Hi, we have a new customer. It's a rental firm that places robots in hotpot restaurants, and they want a waiter robot in the figure of a waitress, holding a two-tier tray. It follows the magnetic tape (30 mm) and 125 kHz floor cards they already lay, brings the food, speaks to the table, and leaves when a guest touches it. Plan on 150 a year. It has to carry 10 kg at 0.5 m/s for an 8 hour shift and cross 2 mm tile edges. Their stock pans must fit: 480 x 360 x 44 mm and 480 x 350 x 22 mm. Seated guests serve themselves, so keep both rims between 700 and 1,200 mm high, with room for a 200 mm pot on the lower pan.

Aisles are tight: at most 650 mm wide and 900 mm long, and it must turn on the spot inside a 1.25 m circle. It travels upright in their vans, so stay under 1.8 m. Two people lift it in, so aim for 45 kg empty. Rental units get leaned on, bumped by chairs and mopped around. Fully loaded it must stand a 10 degree tilt in any direction, and it must stop within 300 mm when someone hits the stop or it touches something at floor level. Their technician has to change batteries and boards on site with hand tools. Their chargers give 24 V at 4 A through a 16 mm three-pin plug, and can be set for any common battery.

Build cost should stay under $2,000, with no more than $15,000 of tooling in total. We have our own assembly hall, welding, a lathe, mills and printers. Within an hour's drive there are casting, moulding, forming, sheet-metal, tube, rubber, spring, extrusion, coating and circuit-board shops, plus the usual catalogue suppliers.

The designer's answer:

## Ten kilos held out in front

The tray decides most of this machine. The pans weigh 2.1 kg and the rack will be near 5 kg, so with the payload about 17 kg hangs 348 mm ahead of the body's axis: 17 x 9.81 x 0.348 = 58 N m, all the time. Braking adds to it, and so does anyone who leans on the figure. The base can't simply grow to match, because the aisles limit it.

The upper rim sits at 1,080 mm and the lower at 780 mm. That leaves about 235 mm above the lower rim for the pot.

## Where it turns

Two driven wheels steer by their difference in speed. Putting them at the back, 160 mm behind the column, would be simple and stable. But the pan's front corner would then sweep a radius of 719 mm, a 1.44 m circle. With the axle 20 mm ahead of the column, the corner lies 508 mm forward and 240 mm aside with a 36 mm radius: hypot(472, 204) + 36 = 550 mm, a 1.10 m circle. So the drive wheels go in the middle, with two castors in front and two behind.

## Six wheels on an uneven floor

Bolted down rigidly, a drive wheel would hang free over the first hollow. Each one therefore rides on a swing arm, pivoted 90 mm ahead of its axle, with 8 mm of travel each way. A 1.6 mm wire spring, squeezed from 81 to 50 mm, gives about 30 N. With the unit's own weight that puts 82 N on each wheel.

The 2 mm tile edge sizes the drive. Both front castors meet it together, with about 285 N on them while the drive wheels push. A 25 mm radius against a 2 mm step needs 0.43 of that, and with rolling drag the total is about 128 N.

- **Motors:** 2 x 4.2 N m / 0.053 m = 158 N at the drivers' current limit.
- **Grip:** thrust presses the leading-pivot arms down by 53/90 of itself, so 0.6 x 164 / (1 - 0.6 x 0.59) = 152 N on dry tile. With the castors up on the edge the springs relax a little, which leaves about 145 N.

Ordinary running needs far less. Drag plus a 0.5 m/s² ramp on 61 kg is about 42 N, or 1.1 N m a wheel against 2.1 N m rated. The motor is a bought 24 V, 30 W unit with a 30:1 spur gearhead. At 100 rpm the 106 mm wheel runs at 0.55 m/s.

An Oldham coupling takes up bracket errors. Two 6001 bearings, one on each side of the wheel, keep floor loads off the gearhead. The arm's cheeks are 10 mm aluminium plate, laser-cut and then machined for the bearing seats in one set-up.

## Heavy batteries, on purpose

Two 12 V, 22 Ah lead-acid batteries weigh 12 kg. A 4 kg lithium pack would bring the robot down to about 43 kg, but it would also take away the counterweight. The loaded centre of mass would move from 70 to about 105 mm ahead of the column, and the rear castors would lift at about 0.4 m/s², below the normal braking ramp. With lead at 122 and 203 mm behind the column, 38 N m still hold the robot down about the front castors. The rear ones stay on the floor to 1.3 m/s², and at a guessed friction of 0.6 the tyres slide first, at 1.2. Grippier tile could reverse that, so the braking resistors must hold every stop under 1.3. The extra mass is still a miss.

Six nylon anti-tip feet stand 5 mm above the floor, outside the castors' reach, and catch it within about 3 degrees.

## Arms that only look alive

A driven shoulder would have to hold the 58 N m all shift, with a brake, for a gesture nobody asked for. The arms are fixed. Each is a bent steel tube, 22 x 2.5 mm, clamped to a bar on the spine. At half the load it sees 29 N m over a section modulus of 673 mm³, or 43 MPa against 235 MPa yield. The load then runs down a 40 mm square spine and a welded column of four 20 mm tubes to a 6 mm aluminium chassis plate. The shells carry none of it.

The rack is welded 304 stainless, since it meets food, hands and detergent. Its 2 mm side frames are laser-cut, with a bent flange that carries the lower pan. The upper pan lies in two bearers with upturned ends. Touch plates on the sides make the rack 567 mm wide, just inside the 570 mm skirt.

## A dress from cheap tools

Injection tools for an 808 mm tall skirt would swallow the tooling budget, and hand lay-up costs hours per shell. At 150 a year, 3 mm ABS is vacuum-formed. That asks for open shapes, so skirt, torso, head and arms are each two halves with 2 degrees of draft where their sides run straight. The apron is a 3 mm raised panel that fades towards the side seams, where it would lock on the tool. ABS strips and tabs behind the seams align the halves.

The smoked visor is formed acrylic. Its temples would be undercut in the same piece, so they are printed in nylon.

## Pans that arrive before the bumper

The upper pan reaches 210 mm further forward than the bumper. A bumper that long would catch on table legs. Down low, a springy ABS bow presses a safety edge at about 30 N, and sonars and an infrared sensor look ahead. Two range sensors under the upper pan's front watch tray height, and a third looks up from the base. The pans' rims themselves are still bare.

The stop button and safety edge sit in series in the coil of the motor supply relay. When it drops, 33 ohm goes across each motor and brakes it.

## Leads through the bones

One harness climbs behind the column to a 22-way plug at the waist. The rack's leads run inside the arm tubes, whose 17 mm bore passes an 8 mm plug. Only the front sensors' leads run open, tucked under the upper pan.

## Building it, and getting back in

1. Drive units are built on the bench and hung under the chassis with castors and sensors.
2. Base cover, column and battery tray follow, and the bonded skirt is lowered over them.
3. Boards and batteries go in through a 240 x 490 mm hatch, and come out the same way: four screws, then wing knobs on the battery straps and three plugs on the battery leads.
4. Spine, torso front, arms, torso back, head and rack finish it. The torso back unscrews with screen, speaker and switches on it.

## Check against the brief

- **Payload 10 kg, both pans:** pans met, 480 mm between frames 488 mm apart. The arm tubes' 43 MPa is for a standing load; the waist plate and welds have still to be worked out for jolts at tile edges.
- **Rims 700 to 1,200 mm, 200 mm pot:** met; 780 and 1,080 mm, about 235 mm free.
- **Width, length, height:** met; 570 of 650, about 805 of 900 and 1,600 of 1,800 mm.
- **Turning circle:** met, 1.10 of 1.25 m.
- **0.5 m/s:** met, 0.55 on a dry floor. On a wet one the full ramp's 42 N is right at the tyres' limit, so the controller must ramp more gently there.
- **2 mm edges:** to be tested on dry tile, where I expect 145 N against 128, a thin margin. Missed on wet tile, where the tyres spin near 40 N. A 3 mm edge is too much. Wet tile calls for grippier tyres and larger front castors, still to be sized and tested wet. The base must grow forward for their swing, as front castors set further back would let the rear ones lift below 1.3 m/s²; with more grip, every stop must be held under that figure.
- **8 hours:** to be tested. Over that time the batteries give nearer 20 Ah than 22, and 24 V x 20 Ah / 8 h allows 60 W. I expect about 53 W while rolling: 0.6 A at 24 V in each motor, and up to 24 W on the 12 V side. The holding brakes still to come add about 3 W, if two of 6 W are held open at half voltage, so the test must include them. Worn to 80%, the batteries allow only 48 W, so the draw must fall or larger ones go in.
- **45 kg:** missed, at about 51 kg. The counterweight causes it. Bolted leads would keep the batteries in for the lift, so three plugs free them and they are carried in separately: 51 - 12 leaves 39 kg to lift. The customer has still to say if that will do; if not, at least 6 kg must come out elsewhere, as the changes below add weight.
- **10 degree tilt:** to be tested. I estimate 12 on the worst diagonal, 15 sideways, 18 forward.
- **Stop in 300 mm:** to be tested for the stop button and the bumper; I expect 100 to 200 mm. Missed beside the 230 mm wide bumper: the skirt has no switch, and only the motors' current shows a touch there. A contact edge in the same circuit must run round the whole base; the aisle leaves 40 mm a side for it. The skirt overhangs the base cover by up to 39 mm, so the edge's height and section, for shoes as well as chair legs, have still to be worked out.
- **Tape, cards, charger:** charger met, 4 A through a 7 A, 16 mm three-pin socket and a 5 A fuse. The magnetic guide sensor sits 30 mm and the 125 kHz reader 35 mm above the floor; their reach has to be tested on the customer's tape and cards.
- **Touch to leave:** met, a plate on each side of the rack.
- **Speech:** to be tested; the 5 W loudspeaker plays through the torso's back.
- **Service with hand tools:** met by layout, as the 181 mm batteries pass the 240 mm hatch; the time is to be tested.
- **Chairs and mopping:** not shown. The ABS skirt needs a knock test, and the gearheads, 13 mm above the floor in a base open below, need splash guards.
- **Cost and tooling:** not costed. Formed shells, laser-cut sheet, sawn tube, stock pans and catalogue drives serve it, but a priced parts list and tool quotes must be set against $2,000 and $15,000 before release.

Three weak spots could hurt someone and can't stay. About 62 N at the shoulder (78 N m over 1.25 m) can overturn the loaded robot diagonally, so a guest who leans hard will tip it. The anti-tip feet must stand further out, and a leaning test must then show how much ballast, and so more weight, it still takes. The pan rims rely on sensors alone. The rack needs soft edges ahead of both that cut the motors; how hard they still push has to be tested. There is no holding brake, so it belongs on level floors. Both motors need a spring-applied brake with a hand release, which closes only once the robot stands, since wheels locked at speed could lift the rear castors. The motors' tails are 6 mm apart, so shorter motors or a new drive layout must make room for it.

The model that follows doesn't have these changes yet. They must all be in it before it's released.

design.py (build123d, millimetres) builds the pieces and their assembly, and ends with product, the parts list, where each made piece names the folder of its shop programs. Its other words: bodies: what moves as one, the first standing still; joins: how the copies of a body hold; joints: a tree, each at 0 in the pose drawn; loose: taken away before the rest moves; flexible: thin and springy; stops: copies that meet at the end of a range; rolls: how it runs on the floor; springs: their two ends; cables: drawn only; order: each copy with the way it comes from, and how far; show: about six seconds of the product at work; along: threaded on before the wire is fixed; in_place: wound, tied or threaded where it sits; carries: the load of its use; yearly: how many are made in a year; spec: the ratings, loads, sizes and flows of such a product; drives: what moves each axis; tools: tool points with their payload. Part 1 of 4:

FILE: design.py
import math
from bisect import bisect
from functools import cache
from itertools import accumulate

from build123d import *

# The robot faces -x, its left side is -y, and the origin is on the floor under the column.

# ---------------------------------------------------------------- sizes: shells
WALL = 3
SEAM = 0.09  # each half stops this short of its parting, for the bond line
DRAFT = 2  # the sides of each half lean in from its parting by this angle
SPINE = 20  # x of the parting of skirt, torso and head, which shows as a fine seam
ARM_Y = 210  # parting of each arm
HEM_Z, WAIST_Z, WAIST_LAP, COLLAR_Z = 88, 890, 6, 1354

# Rows: height, front x, back x, half width, fullness (2 is an ellipse), depth of the pleats. Backs
SKIRT = ((74, -260, 234, 236, 2.5, 0), (89, -279, 255, 257, 2.5, 0), (105, -290, 267, 271, 2.5, 0), (130, -297, 275, 281, 2.5, 0),
         (172, -299, 277, 285, 2.5, 0), (270, -289, 274, 280, 2.5, 0), (410, -263, 259, 263, 2.5, 0), (560, -227, 233, 237, 2.5, 0),
         (690, -186, 202, 204, 2.5, 1), (800, -145, 167, 169, 2.5, 2), (860, -119, 141, 148, 2.5, 1), (904, -96, 114, 130, 2.5, 0))
TORSO = ((880, -109, 128, 138, 2.5), (930, -106, 127, 139, 2.6), (985, -112, 129, 144, 2.8), (1040, -133, 137, 152, 3.1),
         (1090, -161, 142, 158, 3.3), (1145, -179, 146, 162, 3.4), (1200, -158, 146, 163, 3.4), (1245, -114, 141, 163, 3.2),
         (1285, -80, 124, 161, 2.8), (1309, -64, 105, 151, 2.5), (1321, -58, 93, 130, 2.3), (1327, -55, 86, 98, 2.1),
         (1335, -53, 82, 72, 2), (1349, -52, 80, 60, 2), (1364, -52, 80, 58, 2))
HEAD = ((1345, -52, 80, 60, 2), (1364, -52, 80, 59, 2), (1380, -58, 86, 62, 2), (1402, -75, 108, 74, 2.2), (1430, -88, 130, 90, 2.4),
        (1460, -91, 142, 97, 2.5), (1490, -89, 145, 98, 2.5), (1525, -80, 138, 95, 2.5), (1558, -63, 119, 82, 2.4),
        (1583, -32, 86, 57, 2.2), (1596, -4, 52, 28, 2), (1600, 16, 25, 4, 2))
UPPER_ARM = ((912, -17, 47, 28, 2), (950, -26, 60, 32, 2), (1080, -31, 72, 38, 2.1), (1190, -38, 78, 41, 2.2), (1245, -40, 77, 41, 2.2),
             (1280, -31, 66, 36, 2.1), (1299, -9, 45, 22, 2), (1306, 9, 27, 7, 2))
# Rows: distance ahead of the origin, underside z, top z, half width, fullness
FOREARM = ((-12, 869, 937, 32, 2), (30, 877, 952, 35, 2), (130, 904, 976, 35, 2), (228, 934, 1000, 32, 2.1), (310, 961, 1020, 30, 2.4),
           (365, 979, 1027, 30, 2.8), (389, 986, 1027, 27, 2.6), (401, 994, 1022, 18, 2.3), (406, 1002, 1016, 9, 2.1), (408, 1007, 1011, 2, 2))
ELBOW, ELBOW_R, ELBOW_W, ELBOW_DOME, ELBOW_EDGE = (19, 905), 47, 47, 110, 8  # barrel: centre x and z, radius, half length, radii of its ends and edges
ELBOW_BLEND = 4  # between barrel, upper arm and forearm
SHOULDER, SHOULDER_R, SHOULDER_W = (14, 1252), 45, 43  # boss that meets the torso

# Edges of the raised apron, and of the pinafore with its belt: height, and degrees round from the middle of the back
RELIEF, RELIEF_SLOPE = 3, 28
APRON = ((872, 0), (872, 22), (871, 42), (862, 57), (829, 67), (742, 78), (670, 88), (591, 101), (512, 113), (443, 125), (373, 138), (320, 151), (288, 165), (278, 180))
PINAFORE = ((968, 0), (968, 18), (968, 34), (970, 45), (984, 51), (1020, 52), (1090, 52), (1160, 52), (1225, 52), (1275, 53), (1303, 58), (1315, 70), (1319, 90),
            (1315, 113), (1302, 129), (1270, 138), (1225, 140), (1165, 140), (1090, 139), (1020, 137), (984, 137), (970, 143), (968, 153), (968, 166), (968, 180))
LIP, LIP_R, LIP_TUBE = (-9, 1421), 65, 12
BACK_X = 133  # flat between the shoulder blades
VISOR_X, VISOR_Z, VISOR_PLAN_R, VISOR_SIDE_R = -95, 1465, 155, 180  # its foremost point, and its radii seen from above and from the side
VISOR_T, VISOR_W, VISOR_LOW, VISOR_CORNER_Z, VISOR_TOP = 2, 184, 1449, 1553, 1562
# The visor is parted at its two creases: formed in one with it, the temples would be undercut
TEMPLE_CROWN, TEMPLE_DOME, TEMPLE_TIP, TEMPLE_TIP_R, TEMPLE_BROW_R, TEMPLE_SLOPE = (10, 100, 1495), 900, 59, 29, 20, 36
TEMPLE_PLAY, VISOR_SCREW, VISOR_SCREW_SEAT = 0.3, (-48, 95.5, 1500), 6
FRAME_WALL, FRAME_BOSS, FRAME_SIDE_BOSS, FRAME_END, FRAME_GAP, FRAME_PLAY, PILOT_D = 1.6, 8, (8, 7), -28, 0.05, 0.2, 2.3
EYE_Z, EYE_X, EYE_PITCH = 1498, -52, 90
EYE_DOT_PITCH = 4.2  # rows run from the nose outward; only the lit dots of the matrix are fitted
EYE_DOTS = (".......o..", "....ooooo.", "..oooooooo", ".ooo...ooo", "oooo...ooo", "oooo...ooo",
            "oooo...ooo", "oooooooooo", "oooooooooo", ".oooooooo.", "..ooooooo.", "...oooo...")
EYE_WINDOW, EYE_BOARD, EYE_SCREWS = (152, 70, 8), (142, 60), (130, 48)
COLLAR_SCREW_Z, COLLAR_ANGLES = 1347, (-30, 30, 180)
NECK_SCREW_Z, NECK_ANGLES, SPIGOT, SPIGOT_H, SPIGOT_T, SPIGOT_PCD, SPIGOT_LEAD = 1363, (-75, 0, 75), (-48, 76, 55.3), 32, 5, 58, (54, 0)
WAIST_SCREW_Z, WAIST_ANGLES, WAIST_SAGS = 930, (-55, 0, 55, 180), (0.45, 0.05, 0.45, 0.1)  # three tabs are screwed, the front one is bonded
CHEST_SCREW_Z, CHEST_ANGLE, CHEST_SAG = 1109, 100, 0.2
# Strips and tabs of ABS are bonded behind the seams: they locate the halves and make each seam a lap
STRIP_T, STRIP_END = 2, 10
SKIRT_STRIP = (30, 1.1, (130, 165, 260, 410, 560, 720, 872))  # width, bond line under the seam, heights at which it follows the shell
HEAD_STRIP = (16, 0.97, (1420, 1450, 1490, 1530, 1565, 1594))
# The torso's tabs are bonded to its front (-1) and back (1) in turn, so that neither rides past the other: height, bond line
SEAM_TAB, TAB_SHIFT, TORSO_TABS = (60, 26, 3), 2.5, {-1: ((931, 1.45), (1055, 0.5), (1179, 0.5)), 1: ((993, 1.2), (1117, 0.55))}
# The arms' tabs: limb, place along it, bond lines at its two seams
ARM_TAB, ARM_TABS = (50, 14, 2), ((UPPER_ARM, 1060, 0.95, 1.05), (UPPER_ARM, 1170, 0.65, 0.7), (FOREARM, 100, 0.8, 0.75), (FOREARM, 240, 0.75, 0.7))
HATCH, HATCH_Z, HATCH_R, HATCH_GAP = (240, 490), 435, 4, 1.5  # batteries, boards and fuses all come out through it
HATCH_SCREW_IN, HATCH_ANGLES, HATCH_TAB = 12, ((-1, 9), (1, 24)), (14, 40, 4)
HATCH_BOND, HATCH_LAND = {-1: 0.2, 1: 0.4}, (27.6, 0.35)  # bond lines of the lower and upper tabs; angle and bond line of the tab behind each long edge
CHARGE_Z, CHARGE_ANGLE = 220, 36
SCREEN, SCREEN_CUT, SCREEN_SCREWS, SCREEN_Z = (192, 120, 5), (166, 102, 8), (180, 96), 1180  # 7 inch panel
SWITCH_Z, SWITCH_Y, GRILLE_PITCH, SPEAKER_GAP = 1078, 58, 6.5, 10
SPEAKER_GASKET = (52, 45, 12)  # a foam ring that seals the cone's rim to the grille
COVER, COVER_OPENING, COVER_LOW, COVER_END, COVER_DRAFT, COVER_EDGE = (-274, 252, 246), (-232, 222, 219), 18, -250, 3, 6
COVER_BOLTS = ((190, 154), (-30, 226), (-219, 105))
# The bumper is a springy bow, held at its ends only: about 30 N press it 3 mm in and open the safety edge behind it. Thickness
BUMPER_X, BUMPER_R, BUMPER_ARC, BUMPER_LEG, BUMPER_TOP, BUMPER_T = -318, 125, 48, 33, 82, 1.5
BUMPER_NOTCH, BUMPER_NOTCH_Z, BUMPER_SLOT, BUMPER_SLOT_Z, BUMPER_SCREW, BUMPER_SCREW_Z = 190, 56, (24, 10), 34, 6, 43
EDGE, EDGE_ARC, EDGE_GAP, EDGE_GRIP = (12, 10), 76, 1, 4  # safety edge: depth and height, degrees, gap to the bumper, depth of its clip-on foot
# Scarf tails, rows: x, y, z, half width, half thickness
SCARF_KNOT, SCARF_KNOT_ANGLE = (-52, 36, 1347), 148
LONG_TAIL = ((-55, 37, 1344, 5, 3), (-68, 43, 1322, 18, 5), (-89, 52, 1291, 29, 5), (-122, 60, 1253, 36, 5), (-165, 63, 1208, 37, 4),
             (-185, 60, 1172, 28, 4), (-191, 56, 1142, 14, 3), (-193, 53, 1119, 2, 1))
SHORT_TAIL = ((-56, 44, 1349, 4, 2), (-59, 68, 1341, 12, 4), (-60, 99, 1325, 19, 4), (-63, 128, 1307, 19, 4), (-60, 152, 1295, 10, 3), (-56, 169, 1288, 2, 1))

# ---------------------------------------------------------------- sizes: rack
RACK_X, RACK_Y, RACK_T = -348, 244, 2  # its middle, the side frames' inner faces, their sheet
RACK_LOW, RACK_KNEE, RACK_TOP, RACK_FOOT, RACK_HEAD = 756, 985, 1076, 158, 85  # heights; half lengths at the hoops' axes
RACK_FLANGE, RACK_BEND = 58, 5
RACK_EDGE_BREAK = 0.3  # chamfer on the side frames' cut edges, where hands meet them
RACK_WINDOWS, RACK_LEG, RACK_POST, RACK_WINDOW_R = ((788, 882), (902, 974)), 39, 22, 8
STAR_R, STAR_LOW, STAR_PITCH, STARS, STAR_IN, POST_STARS = 6, 778, 36.5, 6, 17, (841, 883, 925)
HOOP_D, HOOP_WALL, HOOP_R, HOOP_Z = 10, 1.5, 18, 761  # the lower pan nests between their cross bars, and passes their legs by 4 a side
UPPER_PAN_Z = 1036
RAIL, RAIL_X, BEARER, PAN_PAD, PAN_PADS = (10, 1.5), 72, (316, 20, 3), (20, 3), (264, 300)
HORN, HORN_ANGLE, GUARD_X, GUARD_LUG = 18, 50, -502, (13, 34)  # the bearers' ends turn up and cradle the upper pan
RAIL_Z = UPPER_PAN_Z - PAN_PAD[1] - BEARER[2]
UPPER_PAN, LOWER_PAN = (360, 480, 44, 10), (350, 480, 22, 38)  # stock catering pans: length, width, depth, slope of the walls
PAN_T, PAN_RIM, PAN_BEAD, PAN_CORNER, PAN_FLOOR_R = 0.6, 11, 4, 36, 8  # the rolled rim is a plain bead
BOX_LOW, BOX_POST, BOX_WALL, BOX_T, BOX_SCREW_PITCH = 992, 20, 2, 1.5, 33
EXIT_PLATE, EXIT_T, EXIT_BACK, EXIT_CUT, EXIT_SCREWS = 96, 16, 6, 42, 60  # screws as on a wall box
DUCT_LOW, DUCT_TOP, DUCT_WIDTHS, DUCT_DEEP, DUCT_T, TRAY_EYE_Z = 785, 984, (40, 22), 18, 1, 803
TRAY_WINDOW = (13, 24, 1.5)
GUARD_HOLE, GUARD_HOLE_Z = 16, 1031  # a guard sensor's lead enters the box here; its plug passes the grommet
LEAD_PLUG, ARM_PLUG_Z, ROUND_PLUG = (40, 10, 16), 1205, (8, 18)
BOX_BLOCK, BOX_BLOCK_X, BOX_BLOCK_Z, BOX_PLUG_PITCH = (80, 10, 16), RACK_X + 10, 1069, 20

# ---------------------------------------------------------------- sizes: chassis and drives
CHASSIS, CHASSIS_FRONT, CHASSIS_Z, CHASSIS_T = (-262, 240, 234), -248, 107, 6
DECK_Z = CHASSIS_Z + CHASSIS_T
WHEEL_D, WHEEL_W, WHEEL_Y, WHEEL_SLOT = 106, 30, 190, (76, 38)
AXLE_X, AXLE_Z = -20, WHEEL_D / 2  # places on a swing arm are measured from its axle
CHEEK_GAP, CHEEK_T, CHEEK_H = 34, 10, 40
CHEEK_IN = WHEEL_Y - CHEEK_GAP / 2 - CHEEK_T
BEARING_BORE, BEARING_D, BEARING_W, BEARING_SEAT, BEARING_RELIEF = 12, 28, 8, 28.02, 24  # 6001: only the turning inner ring is pressed, the outer one slides into a G7 bore
BEARING_FLOAT = 0.1
PIVOT_X, PIN_D, PIN_SEAT, SWING = -90, 10, 3, 5.1  # the swing gives the wheel 8 mm each way
PIVOT_BLOCK, PIVOT_LOW, PIVOT_BOLTS, BUSH_D, BLOCK_THREAD = (40, 31.6), 10, 26, 12, 12
SPRING_X, SPRING_BLOCK, SPRING_BOLTS, SPRING_SEAT, SPRING_BORE = 85, (35, CHEEK_GAP, 12), 24, (23, 2), 11
# Each spring presses with 30 N, which puts 82 N on its wheel. With 10 kg on the rack the robot's 61 kg stand at x = -70, z = 570.
# Less the springs, 38 N m hold it down about the trailing front castors (x = -176). Braking unloads the trailing swing arms by 0.59 of its force,
# so the rear castors stay down to 1.3 m/s2; the controller ramps at 0.5, and the tyres slide at 1.2 (friction 0.6).
# Driving forward loads the swing arms instead: the tyres then grip to 152 N, the motors give 158 N, and a 2 mm lip asks 128 N of the loaded robot.
SPRING_D, SPRING_WIRE, SPRING_COILS, SPRING_FREE = 22, 1.6, 8, 81
SPRING_Z = AXLE_Z + SPRING_BLOCK[2] / 2 - SPRING_SEAT[1]
POST_D, POST_L, BUMP_STOP, DROOP_PAD = 8, 80, (16, 9, 34), (18, 4)
# 4GN gearhead: 80 mm flange, M5 on a 94 mm circle, boss and shaft 15 mm off its middle, shaft 10 x 32 with a key 4 x 25
GEARHEAD, GEARHEAD_L, GEARHEAD_X, GEARHEAD_Y, GEARHEAD_PCD, GEARHEAD_PILOT = 80, 42, -15, 118, 94, 34
MOTOR_D, MOTOR_L, ENCODER_D, ENCODER_L, SHAFT_D, SHAFT_L = 60, 63, 44, 10, 10, 32
HAT_T, HAT_W, HAT_FOOT, HAT_BOLTS = 2, 90, 66, (116, 24)
COUPLING_D, COUPLING_L, COUPLING_Y, COUPLING_HUB, COUPLING_BORE = 30, 33, 129, 10.5, 14.5  # Oldham: it takes 1 mm and 2 degrees, the bracket strays by 0.4 and 0.5
AXLE_Y, AXLE_L, AXLE_STUB, CLIP_SLOT = 151, 68, 11, 1.1
MOTOR_KEY, SMALL_KEY, WHEEL_KEY, KEY_Y = (4, 25, 2.5), (3, 8, 1.8), (4, 20, 2.5), (136, 156.5)  # width, length, depth in the shaft: the gearhead's own key, and two to DIN 6885
# The castors stand as far out as their swing inside the base cover allows. Once they lift, the anti-tip feet land within 3 degrees:
# on them the loaded robot stands a tilt of 12 degrees in any direction, and 115 N m forward or 95 N m sideways
CASTOR_SPOTS, SPACER_D, SPACER_WALL = ((-199, 102), (140, 160)), 12, 3
LEAD_HOLE, LEAD_HOLE_D = (-86, 30), 25
BATTERY, BATTERY_X, BATTERY_POLES = (77, 181, 167), (122, 203), (24, 75)  # far back, against the load on the rack
BAY, BAY_T, BAY_LIFT = (164, 187), 3, 4  # the bay and the wing knobs take cases 2 mm over size
BAY_LIP, BAY_FLOOR_W, BAY_CORNER = (56, 20), 210, (28, 50)
DIVIDER, TENON, TENON_PITCH = (120, 16), 20, 80
# Straps, wing knobs, rod sleeves and pole covers are all insulators, so that no bare metal lies near a pole
STRAP, STRAP_X, STRAP_Y, ROD_L, ROD_SLEEVE, TRAY_NUT = (25, 216, 8), -8, 97, 205, (7, 4.8, 165), (8, 4.7, 5)
WING_KNOB, KNOB_THREAD = (12, 18, 28, 4), 15  # hub diameter and height, span and thickness of the wings
POLE, POLE_SUNK, POLE_COVER, POLE_LEAD_D = (12, 9), 12, (18, 16, 2), 4  # diameter, height; the cover's diameter, height and roof
FUSE_HOLDER, FUSE_Y, FUSE_LEADS = (14, 32, 16), -25, 20
BATTERY_PAD, BATTERY_PAD_Y, STRAP_GAP = (24, 30, 6), 72, 4.4  # the foam is squeezed by 27%
BATTERY_Z = DECK_Z + BAY_LIFT + BAY_T
STRAP_Z = BATTERY_Z + BATTERY[2] + STRAP_GAP
BRACKET_ANGLES, BRACKET_BOND_Z, BRACKET_W, BRACKET_T = (33, 112, 132), 172, 20, 4
BRACKET_FOOT, BRACKET_HOLE, BRACKET_KNEE, BRACKET_RISE, BRACKET_H, BRACKET_BOND = 98, 88, 74, 30, 72, 0.4
PANEL_T, PANEL_BEND, PANEL_LOW, PANEL_W, PANEL_FLANGE, PANEL_WING, PANEL_WING_H = 3, 4, 22, 140, 50, 33, 24
PANEL_BOLTS = ((-226, 22), (-210, 22))
GUIDE, GUIDE_Z, GUIDE_SCREWS = (150, 22, 17), 41, 130  # it reads the tape through the toe, whose steel is not magnetic
SONAR_D, SONAR_L, SONAR_X, SONAR_Y, SONAR_Z = 16, 60, -296, 45, 72  # their faces stand in the bumper's opening
LIGHT_SENSOR, GUARD_SENSOR, LIGHT_SCREWS, LIGHT_X = (32, 18, 14), (32, 10, 14), 22, -301
SENSOR_ARM_T, SENSOR_ARM_SCREWS, SENSOR_ARM_Z = 1.5, 18, 88
SENSOR_ARM_KNEE, SENSOR_ARM_TIP, SENSOR_ARM_RISE = (-277, 58), 22, 40  # x and z of its second bend; length and slope of the end that aims the low guard sensor
# Six anti-tip feet are set this far above the floor: two in the sensor panel's toe, and four on legs under the chassis
SKID_GAP, TOE_SKID, LEG_SKIDS, LEG = 5, (-290, 38), ((-155, 188), (20, 225)), (10, 85, 6, 16, 6, 1)  # leg: across flats, length, thread, its depth, stud, pitch
READER, READER_X, READER_SCREWS = (70, 64, 72), -142, 86
# The boards stand on a panel behind the column and face the hatch; places on it are y and z
BACKBOARD, BACKBOARD_Z = (210, 312, 3), 512
BOARD_T, BOARD_CORNER, BOARD_GAP = 1.6, 2, 8
DRIVER, DRIVER_SCREWS, DRIVER_AT = (80, 60), (72, 52), (45, 490)
DRIVER_PLUGS = {"supply": (32, -14), "motor": (32, 10), "control": (-34, 6)}
MAIN, MAIN_SCREWS, MAIN_AT = (100, 130), (92, 122), (0, 595)
MAIN_PLUGS = {"waist": (42, -36), "left encoder": (42, -8), "right encoder": (42, 10), "relay": (42, 26), "reader": (42, 45),
              "left driver": (-42, -45), "left sonar": (-42, -27), "guide": (-42, -9), "bumper": (-42, 8), "right sonar": (-42, 26),
              "right driver": (-42, 44), "edge": (-28, -36), "low guard": (-28, -18), "supply": (-15, 57), "audio": (15, 57)}
AUDIO, AUDIO_AT, CONVERTER, CONVERTER_AT = (56, 36, 16), (80, 570), (74, 50, 24), (-79, 580)

# ---------------------------------------------------------------- sizes: frame
UPRIGHT, TUBE_WALL, UPRIGHTS = 20, 1.5, (60, 80)
FOOT, FOOT_BOLTS, CAP, CAP_BOLTS = (92, 156, 5), (60, 132), (96, 108, 6), (68, 28)
WAIST_PLATE, WAIST_PLATE_Z, WAIST_TAB_W = (104, 176, 4), 909, 16
CHEST_PLATE, CHEST_PLATE_Z = (60, 60, 3), 1125
PLUG, PLUG_Y, PLUG_SCREWS = (44, 12, 30), -70, 58
SPINE_TUBE, SPINE_WALL, NECK_PLATE_D, NECK_PLATE_Z, NECK_PLATE_T = 40, 2.5, 76, 1336, 4
SHOULDER_BAR, SHOULDER_Z = (250, 60, 8), 1254
CLAMP, CLAMP_Y, CLAMP_SLIT, CLAMP_HINGE = (40, 60, 30), 108, 2, 12  # with 6 N m on the screws it holds 85 N m, three times the rated load
CLAMP_BOLTS = ((20, -7), (20, 7), (-20, 0))  # up, across; a short screw in the middle pins one wall of the tube and leaves its bore free
TUBE_D, TUBE_T, TUBE_R, TUBE_START, TUBE_ELBOW_Z, TUBE_RISE, TUBE_END = 22, 2.5, 33, 85, 908, 14.5, -392
HAND_BOSS_D, HAND_BOSS_L, BOSS_THREAD, HAND_BOSS_X, HAND_LEAD_X = 12, 46, 14, (-334, -378), -308
HAND_HOLE = HAND_BOSS_D + 0.2
SHOULDER_HOLE, PALM_HOLE, BOSS_COLLAR = TUBE_D + 0.2, 20, (20.5, 11.5, 8)  # foam collars close the holes in the palm
# An arm's shell is bonded to its tube through a collar at the shoulder. Ribs at elbow and wrist hold it on the tube, and let it slide as it warms
SHOULDER_COLLAR = (46, SHOULDER_HOLE, 6)
RIB_T, RIB_BOND, RIB_BORE, ELBOW_RIB_Z, WRIST_RIB_X = 6, 0.1, TUBE_D + 0.3, 975, -285
SHOULDER_SLEEVE, HAND_SLEEVE = (17.5, 15, 12), (12.5, 10, 30)  # outside, bore, length; squeezed into their holes
RAIL_PLATE, RAIL_PLATE_Z = (150, 20, 4), (437, 642)
DIN_Z, DIN_L, DIN_SCREWS = 385, 150, 132  # 35 mm top-hat rail, EN 60715
DIN_X = (UPRIGHTS[0] + UPRIGHT) / 2 + RAIL_PLATE[2] + BACKBOARD[2]
MODULES = {"breaker": (-22, 18), "relay": (4, 28), "terminals": (36, 30), "charge": (56, 8)}  # y, width
HARNESS_CLIP = (84, 650)  # its screw on the board panel
LEAD_IN = 0.4  # chamfer of seats and shaft ends
CLEAR = {3: 3.4, 4: 4.5, 5: 5.5, 6: 6.6}  # ISO 273 clearance holes

SIDES = (-1, 1)
UP, DOWN = (Align.CENTER, Align.CENTER, Align.MIN), (Align.CENTER, Align.CENTER, Align.MAX)

# ---------------------------------------------------------------- sizes: units as sold
# swivel castor
CASTOR_D = 50  # wheel diameter
CASTOR_W = 20  # tread width
CASTOR_H = 70  # total height, floor to plate top
CASTOR_PL = 60  # plate length
CASTOR_PW = 60  # plate width
CASTOR_PT = 3  # plate thickness
CASTOR_HX = 48  # bolt holes apart, along the plate's length
CASTOR_HY = 48  # bolt holes apart, along its width
CASTOR_HOLE = 6.2  # bolt hole
CASTOR_OFF = 23  # axle behind the swivel axis
CASTOR_HUB = 25  # hub length, between the fork's legs
CASTOR_AXLE = 6  # axle bolt
CASTOR_T = 2  # fork sheet thickness
CASTOR_RACE = 40  # diameter of the swivel bearing
CASTOR_RH = 7  # height of the swivel bearing
# levelling foot
SKID_M = 6  # thread diameter
SKID_STUD = 20  # length of thread above the base
SKID_D = 20  # base diameter
SKID_H = 11  # height of the base
SKID_RIM = 4  # height of the base's rim
SKID_AF = 12  # hexagon on the base, across flats
SKID_HEX = 5  # height of that hexagon
# circlip DIN 471
CLIP_T = 1  # ring thickness
CLIP_LUG = 3.3  # height of the lugs, across the ring
CLIP_B = 1.8  # ring's width opposite the gap
CLIP_HOLE = 1.7  # plier holes
CLIP_WIDE = 3.4  # width of a lug, along the ring
CLIP_GROOVE = 11.5  # groove diameter
CLIP_GAP = 3.3  # gap between the lugs, fitted
# nylon P-clip
TIE_D, TIE_W, TIE_T, TIE_BEND = 8, 10, 1.2, 1  # cable, width and thickness of the band, its inner radius
TIE_HOLE, TIE_HX, TIE_END = 4.4, 12, 17  # screw hole; from the cable's axis to the screw and to the legs' end
# loudspeaker
SPEAKER_W = 52  # frame's width, both ways
SPEAKER_DEEP = 32  # depth behind the flange
SPEAKER_CUT = 48  # cut-out
SPEAKER_PITCH = 42  # between the screw holes, both ways
SPEAKER_HOLE = 3.4  # screw hole
SPEAKER_TRAY = 18  # basket depth
SPEAKER_MAG = 40  # magnet diameter
SPEAKER_MAG_T = 8  # magnet thickness
SPEAKER_MAG_ID = 20  # magnet's hole
SPEAKER_PLATE = 3  # thickness of each steel plate at the magnet
# emergency stop
STOP_D = 22  # threaded body in the hole
STOP_COLLAR = 29.5  # collar diameter
STOP_COLLAR_H = 11  # collar height
STOP_HEAD = 40  # mushroom head diameter
STOP_HEAD_H = 19  # head height
STOP_RISE = 39  # head's top above the panel, without a key
STOP_TRAVEL = 5  # travel to the latch
STOP_PANEL = 2  # panel thickness that it is drawn for
STOP_MAX_PANEL = 5  # thickest panel
STOP_NUT = 29  # fixing ring diameter
STOP_NUT_H = 6  # fixing ring height
STOP_DEEP = 47  # depth behind the panel's front, without solder tabs
STOP_BLOCK_W = 10  # width of one contact block
STOP_BLOCK_L = 38  # length of the contact blocks
STOP_BLOCKS = 1  # contact blocks side by side
STOP_SCREW = 5.5  # head of a terminal screw, turned from behind (0: solder tabs)
# power button
POWER_BARREL = 19  # barrel thread, major diameter
POWER_HEAD = 22  # head diameter
POWER_HEAD_H = 2  # head height
POWER_BUTTON = 14.5  # button diameter
POWER_RAISE = 0.3  # how far the button stands above the head
POWER_TRAVEL = 2.5  # button travel
POWER_THREAD_L = 16  # threaded length behind the panel's front
POWER_DEPTH = 30  # depth behind the panel's front, without the tabs
POWER_TABS = [[-4.75, 0], [0, 0], [4.75, 0], [0, -4.75], [0, 4.75]]  # tabs' places, x and y
POWER_TAB_L = 7  # tab length
POWER_NUT = 22  # nut across flats
POWER_PANEL = 2  # panel thickness for which the nut is drawn
POWER_RING = [16.9]  # diameter of the light ring, on lit sizes
# charging socket GX16
CHARGE_RING = 3  # pins on the circle
CHARGE_PC = 7.6  # pins' circle
CHARGE_PIND = 2  # pin diameter
CHARGE_THREAD = 16  # thread, pitch 1 mm
CHARGE_FRONT = 11.5  # from the panel's back to the front end
CHARGE_FLANGE = 19  # flange diameter
CHARGE_FT = 2.5  # flange thickness
CHARGE_REAR = 16  # diameter behind the flange
CHARGE_BACK = 7.5  # from the panel's back to the insert's end
CHARGE_CUP = 4.5  # length of the solder cups
CHARGE_L = 23.5  # length overall
CHARGE_INSIDE = 13.2  # bore for the plug
CHARGE_NUT = 18  # nut across flats
CHARGE_NUTT = 2  # nut thickness
CHARGE_PANEL = 2  # panel thickness for which the nut is drawn


# ---------------------------------------------------------------- lofted bodies
def through(rows):
    """A function of 0..1 that runs smoothly through the rows."""
    steps = [math.hypot(b[0] - a[0], max(abs(v - u) for u, v in zip(a[1:4], b[1:4]))) for a, b in zip(rows, rows[1:])]
    rates = [[(v - u) / h for u, v in zip(a, b)] for a, b, h in zip(rows, rows[1:], steps)]
    slopes = [*rates, rates[-1]]
    for _ in range(30):
        for k, (g, h) in enumerate(zip(steps, steps[1:]), 1):
            slopes[k] = [(3 * (h * p + g * q) - h * a - g * b) / (2 * (g + h)) for p, q, a, b in zip(rates[k - 1], rates[k], slopes[k - 1], slopes[k + 1])]
        for end, beside in ((0, 1), (-1, -2)):
            slopes[end] = [(3 * p - a) / 2 for p, a in zip(rates[end], slopes[beside])]
    run = [0, *accumulate(steps)]

    def row(f):
        k = min(max(bisect(run, f * run[-1]) - 1, 0), len(steps) - 1)
        t, h = (f * run[-1] - run[k]) / steps[k], steps[k]
        return [(1 + 2 * t) * (1 - t) ** 2 * a + t * (1 - t) ** 2 * h * p + t * t * (3 - 2 * t) * b + t * t * (t - 1) * h * q
                for a, b, p, q in zip(rows[k], rows[k + 1], slopes[k], slopes[k + 1])]
    return row


@cache
def skin(rows, widest=SPINE, side=0):
    """The point at (0..1 up, angle round from the back), a depth under the surface. Sections are widest at that x, or else in their middle."""
    row = cache(through(rows))

    def outer(f, a):
        z, front, back, half, n, *pleats = row(f)
        mid, c, s = (front + back) / 2 if widest is None else widest, math.cos(a), math.sin(a)
        r = (abs(c) ** n + abs(s) ** n) ** (-1 / n) + sum(pleats) * math.cos(16 * a) * min(c, 0) ** 2 / half
        x = r * c * (back - mid if c > 0 else mid - front)
        lean = 0 if widest is None else (side * x or abs(x)) * math.tan(math.radians(DRAFT))
        return Vector(mid + x, r * s * (half - lean), z)

    def point(f, a, depth=0, e=1e-4):
        if not depth:
            return outer(f, a)
        return outer(f, a) - (outer(f, a + e) - outer(f, a - e)).cross(outer(f + e, a) - outer(f - e, a)).normalized() * depth
    return point


def level(rows, z):
    """How far up the rows, 0..1, that height lies."""
    low, high = 0, 1
    for _ in range(30):
        f = (low + high) / 2
        low, high = (f, high) if skin(rows)(f, 0).Z < z else (low, f)
    return f


def seat(rows, z, degrees, depth=0):
    """The tangent plane of a shell at that height and angle: z points out, x is level and y points up."""
    on, under, deep = (skin(rows)(level(rows, z), math.radians(degrees), d) for d in (0, 1, depth))
    return Plane(deep, Vector(0, 0, 1).cross(on - under), on - under)


def ring(points):
    return Wire([Edge.make_spline(points, periodic=True, parameters=list(range(len(points) + 1)))])


@cache
def limb(rows, depth):
    """The closed body of an upper arm or forearm, shrunk by depth all round. Its sections crowd toward the round end."""
    levels, around, sections = 32, 20, []
    for i in range(levels + 1):
        f = i / levels * (1.8 - 0.8 * i / levels)
        points = [skin(rows, None)(f, 2 * math.pi * (k / around + 0.75), depth) for k in range(around)]
        if i in (0, levels):
            points = [Vector(p.X, p.Y, sum(q.Z for q in points) / around) for p in points]
        sections.append(ring(points))
    return Solid.make_loft(sections)


def half_skin(rows, side, depth, relief=0):
    """The front (side -1) or back (1) of a shell's surface, a depth under the outside. It runs a little past the parting."""
    levels, around = {SKIRT: (24, 40 if side < 0 else 20), TORSO: (40, 22), HEAD: (24, 14)}[rows]
    past, sections = 1 if rows is HEAD else 4, []
    fade = lambda a: 0.1 + 0.9 * math.cos(a) ** 2 if rows is SKIRT else 1  # the apron's edge sinks toward the parting
    point = lambda f, a, depth: skin(rows, SPINE, side)(f, a, depth - relief * fade(a))
    for i in range(levels + 1):
        f = i / levels * (0.25 + 0.75 * i / levels if rows is SKIRT else 1)
        sweep_angle = math.pi + 2 * math.asin(past / abs(point(f, math.pi * (side > 0), depth).X - SPINE))
        points = [point(f, math.pi * (side < 0) + sweep_angle * (k / around - 0.5), depth) for k in range(around + 1)]
        z = sum(p.Z for p in points) / len(points)
        points = [Vector(p.X if 0 < k < around else SPINE - side * past, p.Y, p.Z if 0 < i < levels else z) for k, p in enumerate(points)]
        sections.append(Wire([Edge.make_spline(points, parameters=list(range(around + 1)))]))
    return Shell.make_loft(sections).face()


def bevel(rows, edge, way, depth):
    """The sloping band that leads up to a raised panel, which lies above (way 1) or below (-1) the edge."""
    left = [(level(rows, z), math.radians(a)) for z, a in edge]
    knots = left + [(f, 2 * math.pi - a) for f, a in left[-2:0:-1]]
    knot = lambda k: (knots[k % len(knots)][0], knots[k % len(knots)][1] + 2 * math.pi * (k // len(knots)))
    between = lambda k: [(9 * (b + c) - a - d) / 16 for a, b, c, d in zip(*map(knot, range(k - 1, k + 3)))]
    line = [(skin(rows)(*p), skin(rows)(*p, 1), p[1]) for k in range(-len(left), len(knots)) for p in (knot(k), between(k))]
    slope, rungs = math.radians(RELIEF_SLOPE), []
    for before, (on, under, a), after in zip(line, line[1:], line[2:]):
        out = on - under
        across = out.cross(after[0] - before[0]).normalized() * way
        rungs.append((a, *(on + out * (rise - depth) + across * (rise / math.tan(slope) + depth * math.tan(slope / 2)) for rise in (-2, RELIEF + 1.5))))
    return rungs


@cache
def half_body(rows, side, depth=0):
    """The solid front or back of skirt, torso or head, with its raised panel, shrunk by depth all round."""
    plain = half_skin(rows, side, depth)
    if rows not in (SKIRT, TORSO):
        ends = plain.edges().sort_by(Axis.Z)
        chords = [Edge.make_line(e @ 0, e @ 1) for e in (ends[0], ends[-1])]
        caps = [Face(Wire(edges)) for edges in ([ends[0], chords[0]], [ends[-1], chords[1]], [*ends[1:3], *chords])]
        return Solid(Shell([plain, *caps])).fix()
    edge, way = (APRON, 1) if rows is SKIRT else (PINAFORE, -1)
    rungs = [r[1:] for r in bevel(rows, edge, way, depth) if abs(r[0] - math.pi * (side < 0)) < math.radians(115)]
    band = Shell.make_loft([Wire([Edge.make_spline(list(rim))]) for rim in zip(*rungs)], ruled=True).face()
    block = beyond(side, rows[0][0] + 4, rows[-1][0] - 4, -2)
    layer, core, _ = sorted(block.split(Compound([plain, half_skin(rows, side, depth, RELIEF)]), Keep.ALL), key=lambda s: s.volume)
    *layers, core = sorted(Compound(Compound([layer, core]).split(band, Keep.ALL)).solids(), key=lambda s: s.volume)
    panel = max(layers, key=lambda s: way * sum(v.Z for v in s.vertices()) / len(s.vertices()))
    core, panel = (max((shell.faces() for shell in s.shells()), key=len) for s in (core, panel))
    solid = Solid(Shell([f for f in [*core, *panel] if (f in core) != (f in panel)])).fix()
    return solid.split(BACK.offset(-depth), Keep.BOTTOM) if rows is TORSO and side > 0 else solid


def beyond(side, low, high, gap=SEAM):
    """The room on one side of the body's parting, between two heights."""
    return Solid.make_box(800, 1200, high - low, Plane((SPINE + side * (gap + 400) - 400, -600, low)))


@cache
def arm_body(depth=0):
    """The solid left arm about its own parting, shrunk by depth all round."""
    with BuildPart() as elbow:
        with BuildSketch() as profile:
            with Locations((0, ELBOW_W - ELBOW_DOME)):
                Circle(ELBOW_DOME - depth)
            mirror(about=Plane.XZ, mode=Mode.INTERSECT)
            rim = ELBOW_R - depth - 2 * ELBOW_W * math.tan(math.radians(DRAFT))
            Polygon((0, -2 * ELBOW_W), (rim, -2 * ELBOW_W), (ELBOW_R - depth, 0), (rim, 2 * ELBOW_W), (0, 2 * ELBOW_W), align=None, mode=Mode.INTERSECT)
            fillet(profile.vertices().group_by(Axis.X)[-2], ELBOW_EDGE - depth)
        revolve(axis=Axis.Y)
    with BuildPart(Plane.ZX.offset(4)) as shoulder:
        Cone(SHOULDER_R + 1 - depth, SHOULDER_R - depth, SHOULDER_W - 4 - depth, rotation=(0, 0, 180), align=UP)
        fillet(shoulder.edges().sort_by(Axis.Y)[-1], 6 - depth)
    with BuildPart() as arm:
        add(limb(UPPER_ARM, depth))
        with Locations((ELBOW[0], 0, ELBOW[1])):
            add(elbow.part)
        add(limb(FOREARM, depth), rotation=(0, -90, 0))
        creases = [e for e in arm.edges().filter_by(GeomType.BSPLINE) if (e @ 0.5 - (ELBOW[0], 0, ELBOW[1])).length < 2 * ELBOW_R]
        fillet(creases, ELBOW_BLEND + depth)
        with Locations((SHOULDER[0], 0, SHOULDER[1])):
            add(shoulder.part)
    return arm.part


def oval(front, back, half, z=0, n=2.4, draft=0):
    """A level face with a full, rounded outline, widest at the parting."""
    turns = [(math.cos(k * math.pi / 20), math.sin(k * math.pi / 20)) for k in range(20, 60)]
    spots = [(c * r, s * r) for c, s in turns for r in [(abs(c) ** n + abs(s) ** n) ** (-1 / n)]]
    spots = [(c * (back - SPINE if c > 0 else SPINE - front), s) for c, s in spots]
    return Face(ring([Vector(SPINE + x, s * (half - abs(x) * math.tan(math.radians(draft))), z) for x, s in spots]))


@cache
def cover_body(depth=0, low=COVER_LOW):
    """The solid base cover, shrunk by depth: a drafted wall, a round edge and a flat top."""
    (front, back, half), draft, centre = COVER, math.radians(COVER_DRAFT), DECK_Z + WALL - COVER_EDGE
    inset = COVER_EDGE + (centre - COVER_LOW) * math.tan(draft)
    profile = [(inset - (COVER_EDGE - depth) * math.cos(a), centre + (COVER_EDGE - depth) * math.sin(a)) for a in (draft + k * (math.pi / 2 - draft) / 4 for k in range(5))]
    faces = [oval(front + k, back - k, half - k, z) for k, z in [(depth + (low - COVER_LOW) * math.tan(draft), low), *profile]]
    rims = [f.outer_wire() for f in faces]
    return Solid(Shell([faces[0], Shell.make_loft(rims[:2]).face(), Shell.make_loft(rims[1:]).face(), faces[-1]])).fix()


def strip(line, t, r):
    """The section of a sheet t thick that is bent along this middle line, with inside radius r."""
    with BuildSketch(mode=Mode.PRIVATE) as section:
        with BuildLine():
            FilletPolyline(*line, radius=r + t / 2)
        trace(line_width=t)
    return section.sketch


def visor_body(depth=0):
    """The solid behind the visor's face, shrunk by depth."""
    axis_x = VISOR_X + VISOR_SIDE_R
    with BuildPart() as body:
        with BuildSketch(Plane((axis_x, 0, VISOR_Z)).rotated((0, -20, 0))):
            with Locations((VISOR_PLAN_R - VISOR_SIDE_R, 0)):
                Circle(VISOR_PLAN_R - depth)
            Rectangle(2 * VISOR_SIDE_R, VISOR_W + 40, align=(Align.MAX, Align.CENTER), mode=Mode.INTERSECT)
        revolve(axis=Axis((axis_x, 0, VISOR_Z), (0, 1, 0)), revolution_arc=80)
    return body.part


def visor_outline(inset=0):
    """The visor seen from the front: a level lower edge and an arched brow."""
    with BuildSketch(Plane.YZ.offset(FRAME_END), mode=Mode.PRIVATE) as outline:
        half, low, high = VISOR_W / 2 - inset, VISOR_LOW + inset, VISOR_CORNER_Z - inset
        with BuildLine():
            Polyline((-half, high), (-half, low), (half, low), (half, high))
            ThreePointArc((half, high), (0, VISOR_TOP - inset), (-half, high))
        make_face()
    return outline.sketch


def temple_outline():
    """A temple seen from the side: a level lower edge, a sloping upper one and a round tip."""
    with BuildSketch(Plane.XZ, mode=Mode.PRIVATE) as outline:
        tip = Vector(TEMPLE_TIP - TEMPLE_TIP_R, VISOR_LOW + TEMPLE_TIP_R)
        touch = tip + Vector(0, TEMPLE_TIP_R).rotate(Axis.Z, -TEMPLE_SLOPE)
        brow = (touch.X - (VISOR_CORNER_Z - touch.Y) / math.tan(math.radians(TEMPLE_SLOPE)), VISOR_CORNER_Z)
        with BuildLine():
            FilletPolyline(touch, brow, (VISOR_X, VISOR_CORNER_Z), radius=TEMPLE_BROW_R)
            Polyline((VISOR_X, VISOR_CORNER_Z), (VISOR_X, VISOR_LOW), (tip.X, VISOR_LOW))
            ThreePointArc((tip.X, VISOR_LOW), (TEMPLE_TIP, tip.Y), touch)
        make_face()
    return outline.sketch


def place(at, z=(0, 0, 1), x=None):
    return Location(Plane(origin=at, x_dir=x, z_dir=z))


def on_axle(side, y, x=0, z=0, way=1):
    """A place in the left (side -1) or right (1) drive unit, y out from the middle; its z points out (way 1) or in."""
    return place((AXLE_X + x, side * y, AXLE_Z + z), (0, side * way, 0), (1, 0, 0))


def grid(x, y, at=(0, 0)):
    """The corners of a rectangle."""
    return [(at[0] + i * x / 2, at[1] + j * y / 2) for i in (-1, 1) for j in (-1, 1)]


def both(*spots):
    """These places on the left and on the right."""
    return [(x, side * y) for x, y in spots for side in SIDES]


def hand_z(x):
    """Height of the arm tube's axis in the forearm."""
    return TUBE_ELBOW_Z - x * math.tan(math.radians(TUBE_RISE))


def upright(plane, z):
    """A frame at height z under a point of a shell: x points out, z up."""
    return place((plane.origin.X, plane.origin.Y, z), x=(plane.z_dir.X, plane.z_dir.Y, 0))


def seam_point(rows, z, degrees, depth, widest=SPINE):
    return skin(rows, widest)(level(rows, z), math.radians(degrees), depth)


def tab_seat(rows, z, degrees, depth, length, widest=SPINE):
    """The place of a flat tab inside a shell: x runs up the seam, z points inward."""
    low, high = (seam_point(rows, z + way * length / 2, degrees, depth, widest) for way in SIDES)
    along, inward = (high - low).normalized(), seam_point(rows, z, degrees, depth + 1, widest) - seam_point(rows, z, degrees, depth, widest)
    return place((low + high) / 2, inward - along * inward.dot(along), along)


CASTORS = both(*CASTOR_SPOTS)
CASTOR_BOLTS = [p for at in CASTORS for p in grid(CASTOR_HX, CASTOR_HY, at)]
PIVOTS, SPRINGS = both((AXLE_X + PIVOT_X, WHEEL_Y)), both((AXLE_X + SPRING_X, WHEEL_Y))
SKIRT_BRACKETS = [upright(seat(SKIRT, BRACKET_BOND_Z, side * a, WALL + BRACKET_BOND), DECK_Z) for a in BRACKET_ANGLES for side in SIDES]
SKIRT_BOLTS = [(p.X, p.Y) for at in SKIRT_BRACKETS for p in [(at * Pos(-BRACKET_HOLE, 0, 0)).position]]
SKIDS, LEGS = both(TOE_SKID, *LEG_SKIDS), both(*LEG_SKIDS)
HATCH_SEATS = [(seat(SKIRT, HATCH_Z + way * (HATCH[1] / 2 - HATCH_SCREW_IN), side * a), way) for way, a in HATCH_ANGLES for side in SIDES]
WAIST_SEATS = [seat(TORSO, WAIST_SCREW_Z, a, -RELIEF) for a in WAIST_ANGLES]
NECK_SEATS = [Location(seat(HEAD, NECK_SCREW_Z, a, -0.1)) for a in NECK_ANGLES]
COLLAR_SEATS = [Location(seat(TORSO, COLLAR_SCREW_Z, a, -0.2)) for a in COLLAR_ANGLES]
VISOR_SEATS = [place((VISOR_SCREW[0], side * VISOR_SCREW[1], VISOR_SCREW[2]), (0, side, 0)) for side in SIDES]
CHARGE_SEAT = Location(seat(SKIRT, CHARGE_Z, CHARGE_ANGLE))
BACK = Plane.YZ.offset(BACK_X)
CHEST_SCREWS = [(side * SWITCH_Y, CHEST_SCREW_Z) for side in SIDES]
BUMPER_END = [Pos(BUMPER_X + BUMPER_R, 0, BUMPER_SCREW_Z) * Rot(0, 0, -side * BUMPER_ARC) * place((-BUMPER_R, side * BUMPER_SCREW, 0), (-1, 0, 0)) for side in SIDES]


# ---------------------------------------------------------------- shells
@cache
def half_shell(rows, side, low, high):
    with BuildPart() as shell:
        add(half_body(rows, side))
        add(beyond(side, low, high), mode=Mode.INTERSECT)
        add(half_body(rows, side, WALL), mode=Mode.SUBTRACT)
    return shell.part


def make_skirt_front():
    return half_shell(SKIRT, -1, HEM_Z, WAIST_Z + WAIST_LAP)


def make_skirt_back():
    with BuildPart() as skirt:
        add(half_shell(SKIRT, 1, HEM_Z, WAIST_Z + WAIST_LAP))
        with BuildSketch(Plane.YZ), Locations((0, HATCH_Z)):
            RectangleRounded(HATCH[0] + 2 * HATCH_GAP, HATCH[1] + 2 * HATCH_GAP, HATCH_R)
        extrude(amount=400, mode=Mode.SUBTRACT)
        with Locations(CHARGE_SEAT):
            Hole(CHARGE_THREAD / 2 + 0.25, 2 * WALL)
    return skirt.part


def make_hatch():
    with BuildPart() as hatch:
        add(half_shell(SKIRT, 1, HEM_Z, WAIST_Z + WAIST_LAP))
        with BuildSketch(Plane.YZ), Locations((0, HATCH_Z)):
            Rectangle(*HATCH)
        extrude(amount=400, mode=Mode.INTERSECT)
        with Locations(*[at for at, way in HATCH_SEATS]):
            Hole(CLEAR[4] / 2, 2 * WALL)
    return hatch.part


def make_hatch_tab():
    with BuildPart() as tab:
        with BuildSketch():
            with Locations((0, HATCH_SCREW_IN)):
                RectangleRounded(*HATCH_TAB[:2], 3)
            Circle(2, mode=Mode.SUBTRACT)
        extrude(amount=HATCH_TAB[2])
    return tab.part


def seam_strip(rows, width, bond, heights, arch=False):
    """A strip that follows the inside of a shell's seam in arcs; an arch runs over the crown and down the other side."""
    inside = lambda z: Vector(tuple(seam_point(rows, z, 90, WALL + bond + STRIP_T / 2))[1:])
    stations = [(inside(z), (inside(z + 0.5) - inside(z - 0.5)).normalized()) for z in heights]
    stations += [(Vector(-p.X, p.Y), Vector(u.X, -u.Y)) for p, u in stations[::-1] if arch]
    with BuildPart() as backing:
        with BuildSketch(Plane.YZ):
            with BuildLine():
                end = stations[0][0] - stations[0][1] * STRIP_END
                for (p, u), (q, v) in zip(stations, stations[1:]):
                    corner = p + u * (q - p).cross(v).Z / u.cross(v).Z
                    reach = min((corner - p).length, (q - corner).length) - STRIP_T
                    Line(end, corner - u * reach)
                    end = corner + v * reach
                    TangentArc(corner - u * reach, end, tangent=u)
                Line(end, q + v * STRIP_END)
            trace(line_width=STRIP_T)
        extrude(amount=width / 2, both=True)
    return backing.part


def make_skirt_strip():
    return seam_strip(SKIRT, *SKIRT_STRIP)


def make_head_strip():
    return seam_strip(HEAD, *HEAD_STRIP, arch=True)


def make_seam_tab():
    return plate(SEAM_TAB, {})


def make_arm_tab():
    return plate(ARM_TAB, {}, 3)


def make_torso_front():
    with BuildPart() as torso:
        add(half_shell(TORSO, -1, WAIST_Z, COLLAR_Z - SEAM))
        with Locations(place((0, 0, SHOULDER_Z), (0, 1, 0))):
            Hole(TUBE_D / 2 + 1, ARM_Y)
        with Locations(COLLAR_SEATS[2]):
            Hole(CLEAR[3] / 2, 2 * WALL)
    return torso.part


def grille():
    return [(0, 0)] + [(k * GRILLE_PITCH * math.cos(a), k * GRILLE_PITCH * math.sin(a)) for k in (1, 2, 3) for a in (i * math.pi / (3 * k) for i in range(6 * k))]


def back_holes():
    """Diameter, y and z of the round holes in the flat of the back."""
    small = grid(*SCREEN_SCREWS, (0, SCREEN_Z)) + grid(SPEAKER_PITCH, SPEAKER_PITCH, (0, SWITCH_Z)) + [(y, SWITCH_Z + z) for y, z in grille()]
    return [(STOP_D + 0.5, SWITCH_Y, SWITCH_Z), (POWER_BARREL + 0.5, -SWITCH_Y, SWITCH_Z), *[(CLEAR[3], y, z) for y, z in small],
            *[(CLEAR[4], y, z) for y, z in CHEST_SCREWS]]


def make_torso_back():
    with BuildPart() as torso:
        add(half_shell(TORSO, 1, WAIST_Z, COLLAR_Z - SEAM))
        with Locations(*WAIST_SEATS[:3]):
            Hole(CLEAR[4] / 2, 2 * WALL)
        with Locations(*COLLAR_SEATS[:2]):
            Hole(CLEAR[3] / 2, 2 * WALL)
        with BuildSketch(BACK):
            with Locations((0, SCREEN_Z)):
                RectangleRounded(*SCREEN_CUT)
            for d, y, z in back_holes():
                with Locations((y, z)):
                    Circle(d / 2)
        extrude(amount=2 * WALL, both=True, mode=Mode.SUBTRACT)
    return torso.part


def face_body(depth=0):
    """The solid front of the head, with its faint lip."""
    with BuildPart() as face:
        add(half_body(HEAD, -1, depth))
        with BuildSketch(Plane((LIP[0], 0, LIP[1]), (-1, 0, 0), (0, 1, 0)).rotated((0, 0, -50))), Locations((LIP_R, 0)):
            Circle(LIP_TUBE - depth)
        revolve(axis=Axis((LIP[0], 0, 0), (0, 0, 1)), revolution_arc=100)
    return face.part


def make_head_front():
    with BuildPart() as head:
        add(face_body())
        add(beyond(-1, COLLAR_Z + SEAM, HEAD[-1][0] + 10), mode=Mode.INTERSECT)
        add(face_body(WALL), mode=Mode.SUBTRACT)
        with BuildSketch(Plane.YZ), Locations((0, EYE_Z)):
            RectangleRounded(*EYE_WINDOW)
        extrude(amount=-150, mode=Mode.SUBTRACT)
    return head.part


def make_head_back():
    with BuildPart() as head:
        add(half_shell(HEAD, 1, COLLAR_Z + SEAM, HEAD[-1][0] + 10))
        with Locations(*NECK_SEATS):
            Hole(CLEAR[3] / 2, 2 * WALL)
    return head.part


def make_visor():
    with BuildPart() as visor:
        extrude(visor_outline(), VISOR_X)
        add(visor_body(), mode=Mode.INTERSECT)
        add(visor_body(VISOR_T), mode=Mode.SUBTRACT)
    return visor.part

def make_visor_frame():
    """Backs the smoked visor and shuts out all but the eyes. Its rim meets the face, and its collar carries the eye board in the head's window.
    Two screws hold it between the temples, so that visor and board come out forward as one."""
    (wide, high, corner), behind = EYE_WINDOW, VISOR_T + FRAME_GAP
    with BuildPart() as hollow:
        extrude(visor_outline(FRAME_WALL), VISOR_X)
        add(visor_body(behind + FRAME_WALL), mode=Mode.INTERSECT)
    with BuildPart() as frame:
        extrude(visor_outline(), VISOR_X)
        add(hollow.part, mode=Mode.SUBTRACT)
        add(half_body(HEAD, -1, -FRAME_PLAY), mode=Mode.SUBTRACT)
        with Locations(*VISOR_SEATS), Locations((0, 0, VISOR_W / 2 - VISOR_SCREW[1])):
            Cylinder(FRAME_SIDE_BOSS[0] / 2, FRAME_SIDE_BOSS[1], align=DOWN)
            Hole(PILOT_D / 2, FRAME_SIDE_BOSS[1])
        with BuildSketch(Plane.YZ.offset(EYE_X)), Locations((0, EYE_Z)):
            RectangleRounded(wide - 1, high - 1, corner - 0.5)
        extrude(amount=-60)
        with BuildSketch(Plane.YZ.offset(EYE_X - FRAME_WALL)), Locations((0, EYE_Z)):
            RectangleRounded(wide - 1 - 2 * FRAME_WALL, high - 1 - 2 * FRAME_WALL, corner - 0.5 - FRAME_WALL)
        extrude(amount=-60, mode=Mode.SUBTRACT)
        with BuildSketch(Plane.YZ.offset(EYE_X)), Locations(*grid(*EYE_SCREWS, (0, EYE_Z))):
            Circle(3)
        extrude(amount=-FRAME_BOSS)
        with BuildSketch(Plane.YZ.offset(EYE_X)) as opening:
            with Locations((0, EYE_Z)):
                Rectangle(EYE_BOARD[0] - 6, EYE_BOARD[1] - 4)
            chamfer(opening.vertices(), 14)
        extrude(amount=-2 * FRAME_BOSS, mode=Mode.SUBTRACT)
        with Locations(Plane.YZ.offset(EYE_X)), Locations(*grid(*EYE_SCREWS, (0, EYE_Z))):
            Hole(PILOT_D / 2, 2 * FRAME_BOSS)
        add(visor_body(behind), mode=Mode.INTERSECT)
    return frame.part


@cache
def make_right_temple():
    """Carries the visor's line back to the ear. It is bonded to the face, and its front laps the visor's frame."""
    x, y, z = TEMPLE_CROWN
    with BuildPart() as front:
        extrude(temple_outline(), -y - 5)
        split(bisect_by=Plane.YZ.offset(FRAME_END), keep=Keep.BOTTOM)
        add(visor_body(), mode=Mode.SUBTRACT)
    with BuildPart() as temple:
        extrude(temple_outline(), -y - 5)
        with Locations((x, y - TEMPLE_DOME, z)):
            Sphere(TEMPLE_DOME, mode=Mode.INTERSECT)
        with Locations((FRAME_END + TEMPLE_PLAY, 0, z)):
            Box(100, VISOR_W + 2 * TEMPLE_PLAY, 200, align=(Align.MAX, Align.CENTER, Align.CENTER), mode=Mode.SUBTRACT)
        add(front.part, mode=Mode.SUBTRACT)
        for side, gap in zip(SIDES, (FRAME_GAP, TEMPLE_PLAY)):
            add(half_body(HEAD, side, -gap), mode=Mode.SUBTRACT)
        with Locations(VISOR_SEATS[1]):
            Cylinder(VISOR_SCREW_SEAT / 2, 10, align=UP, mode=Mode.SUBTRACT)
            Hole(CLEAR[3] / 2, 10)
    return temple.part


def make_left_temple():
    return mirror(make_right_temple(), Plane.XZ)


def make_neck_spigot():
    front, back, half = SPIGOT
    low = NECK_PLATE_Z + NECK_PLATE_T
    with BuildPart() as spigot:
        extrude(oval(front, back, half, low, 2, DRAFT), SPIGOT_H)
        chamfer(spigot.edges().sort_by(Axis.Z)[-1], 1)
        extrude(oval(front + 7, back - 7, half - 7, low + SPIGOT_T, 2), SPIGOT_H, mode=Mode.SUBTRACT)
        with Locations((0, 0, low)):
            with PolarLocations(SPIGOT_PCD / 2, 4):
                Hole(CLEAR[4] / 2, 2 * SPIGOT_T)
            Hole(SPINE_TUBE / 2, 2 * SPIGOT_T)
            with Locations(SPIGOT_LEAD):
                Hole(7, 2 * SPIGOT_T)
        with Locations(*NECK_SEATS, *COLLAR_SEATS):
            Hole(PILOT_D / 2, 15)
    return spigot.part


@cache
def arm_half(side):
    """The outer (side -1) or inner (1) half of the left arm."""
    with BuildPart() as arm:
        add(arm_body())
        split(bisect_by=Plane((0, side * SEAM, 0), z_dir=(0, side, 0)))
        add(arm_body(WALL), mode=Mode.SUBTRACT)
        for d, x, z in arm_holes(side):
            with Locations(place((x, 0, z), (0, 1, 0))):
                Hole(d / 2, 60)
    return arm.part


def arm_holes(side):
    return [(SHOULDER_HOLE, 0, SHOULDER_Z)] if side > 0 else [(PALM_HOLE, x, hand_z(x)) for x in (HAND_LEAD_X, *HAND_BOSS_X)]


def arm_rib(inside, plane):
    """Half a bulkhead that fills a limb from this plane on, round the tube at the plane's origin."""
    with BuildPart() as rib:
        with BuildSketch():
            Rectangle(200, 100, align=(Align.CENTER, Align.MIN))
            for face in (plane, plane.offset(RIB_T)):
                add(face.to_local_coords((inside & face * Face.make_rect(200, 200)).face()), mode=Mode.INTERSECT)
            Circle(RIB_BORE / 2, mode=Mode.SUBTRACT)
        extrude(amount=RIB_T, dir=(0, 0, 1))
    return rib.part


ELBOW_RIB = Plane.XY.offset(ELBOW_RIB_Z)
WRIST_RIB = Plane(Location((WRIST_RIB_X, 0, hand_z(WRIST_RIB_X)), (0, TUBE_RISE - 90, 0)))


def make_elbow_rib():
    return arm_rib(limb(UPPER_ARM, WALL + RIB_BOND), ELBOW_RIB)


def make_wrist_rib():
    return arm_rib(Rot(0, -90, 0) * limb(FOREARM, WALL + RIB_BOND), WRIST_RIB)


def make_shoulder_collar():
    return sleeve(*SHOULDER_COLLAR)


def make_left_arm_outer():
    return arm_half(-1)


def make_left_arm_inner():
    return arm_half(1)


def make_right_arm_outer():
    return mirror(arm_half(-1), Plane.XZ)


def make_right_arm_inner():
    return mirror(arm_half(1), Plane.XZ)


def make_base_cover():
    with BuildPart() as cover:
        add(cover_body())
        add(cover_body(WALL, 0), mode=Mode.SUBTRACT)
        extrude(oval(*COVER_OPENING, CHASSIS_Z), 20, mode=Mode.SUBTRACT)
        split(bisect_by=Plane.YZ.offset(COVER_END))
        with Locations(*[(x, y, DECK_Z) for x, y in both(*COVER_BOLTS)]):
            Hole(CLEAR[4] / 2, 2 * WALL)
    return cover.part


def make_bumper():
    centre = Vector(BUMPER_X + BUMPER_R, 0, COVER_LOW)
    at = lambda side, leg: centre + Vector(-BUMPER_R, side * leg).rotate(Axis.Z, -side * BUMPER_ARC)
    with BuildLine() as bow:
        Line(at(-1, BUMPER_LEG), at(-1, 0))
        ThreePointArc(at(-1, 0), at(0, 0), at(1, 0))
        Line(at(1, 0), at(1, BUMPER_LEG))
    with BuildPart() as openings:
        with BuildSketch(Plane.YZ):
            with Locations((0, BUMPER_NOTCH_Z + 50)):
                RectangleRounded(BUMPER_NOTCH, 100, 22)
            with Locations((0, BUMPER_SLOT_Z)):
                RectangleRounded(*BUMPER_SLOT, 1.5)
        extrude(amount=-400)
    face = Shell.extrude(bow.wire(), (0, 0, BUMPER_TOP - COVER_LOW)) - openings.part
    with BuildPart() as bumper:
        for patch in face.faces():
            thicken(patch, math.copysign(BUMPER_T, patch.normal_at().X))
        with Locations(*BUMPER_END):
            Hole(CLEAR[4] / 2, 2 * BUMPER_T)
    return bumper.part
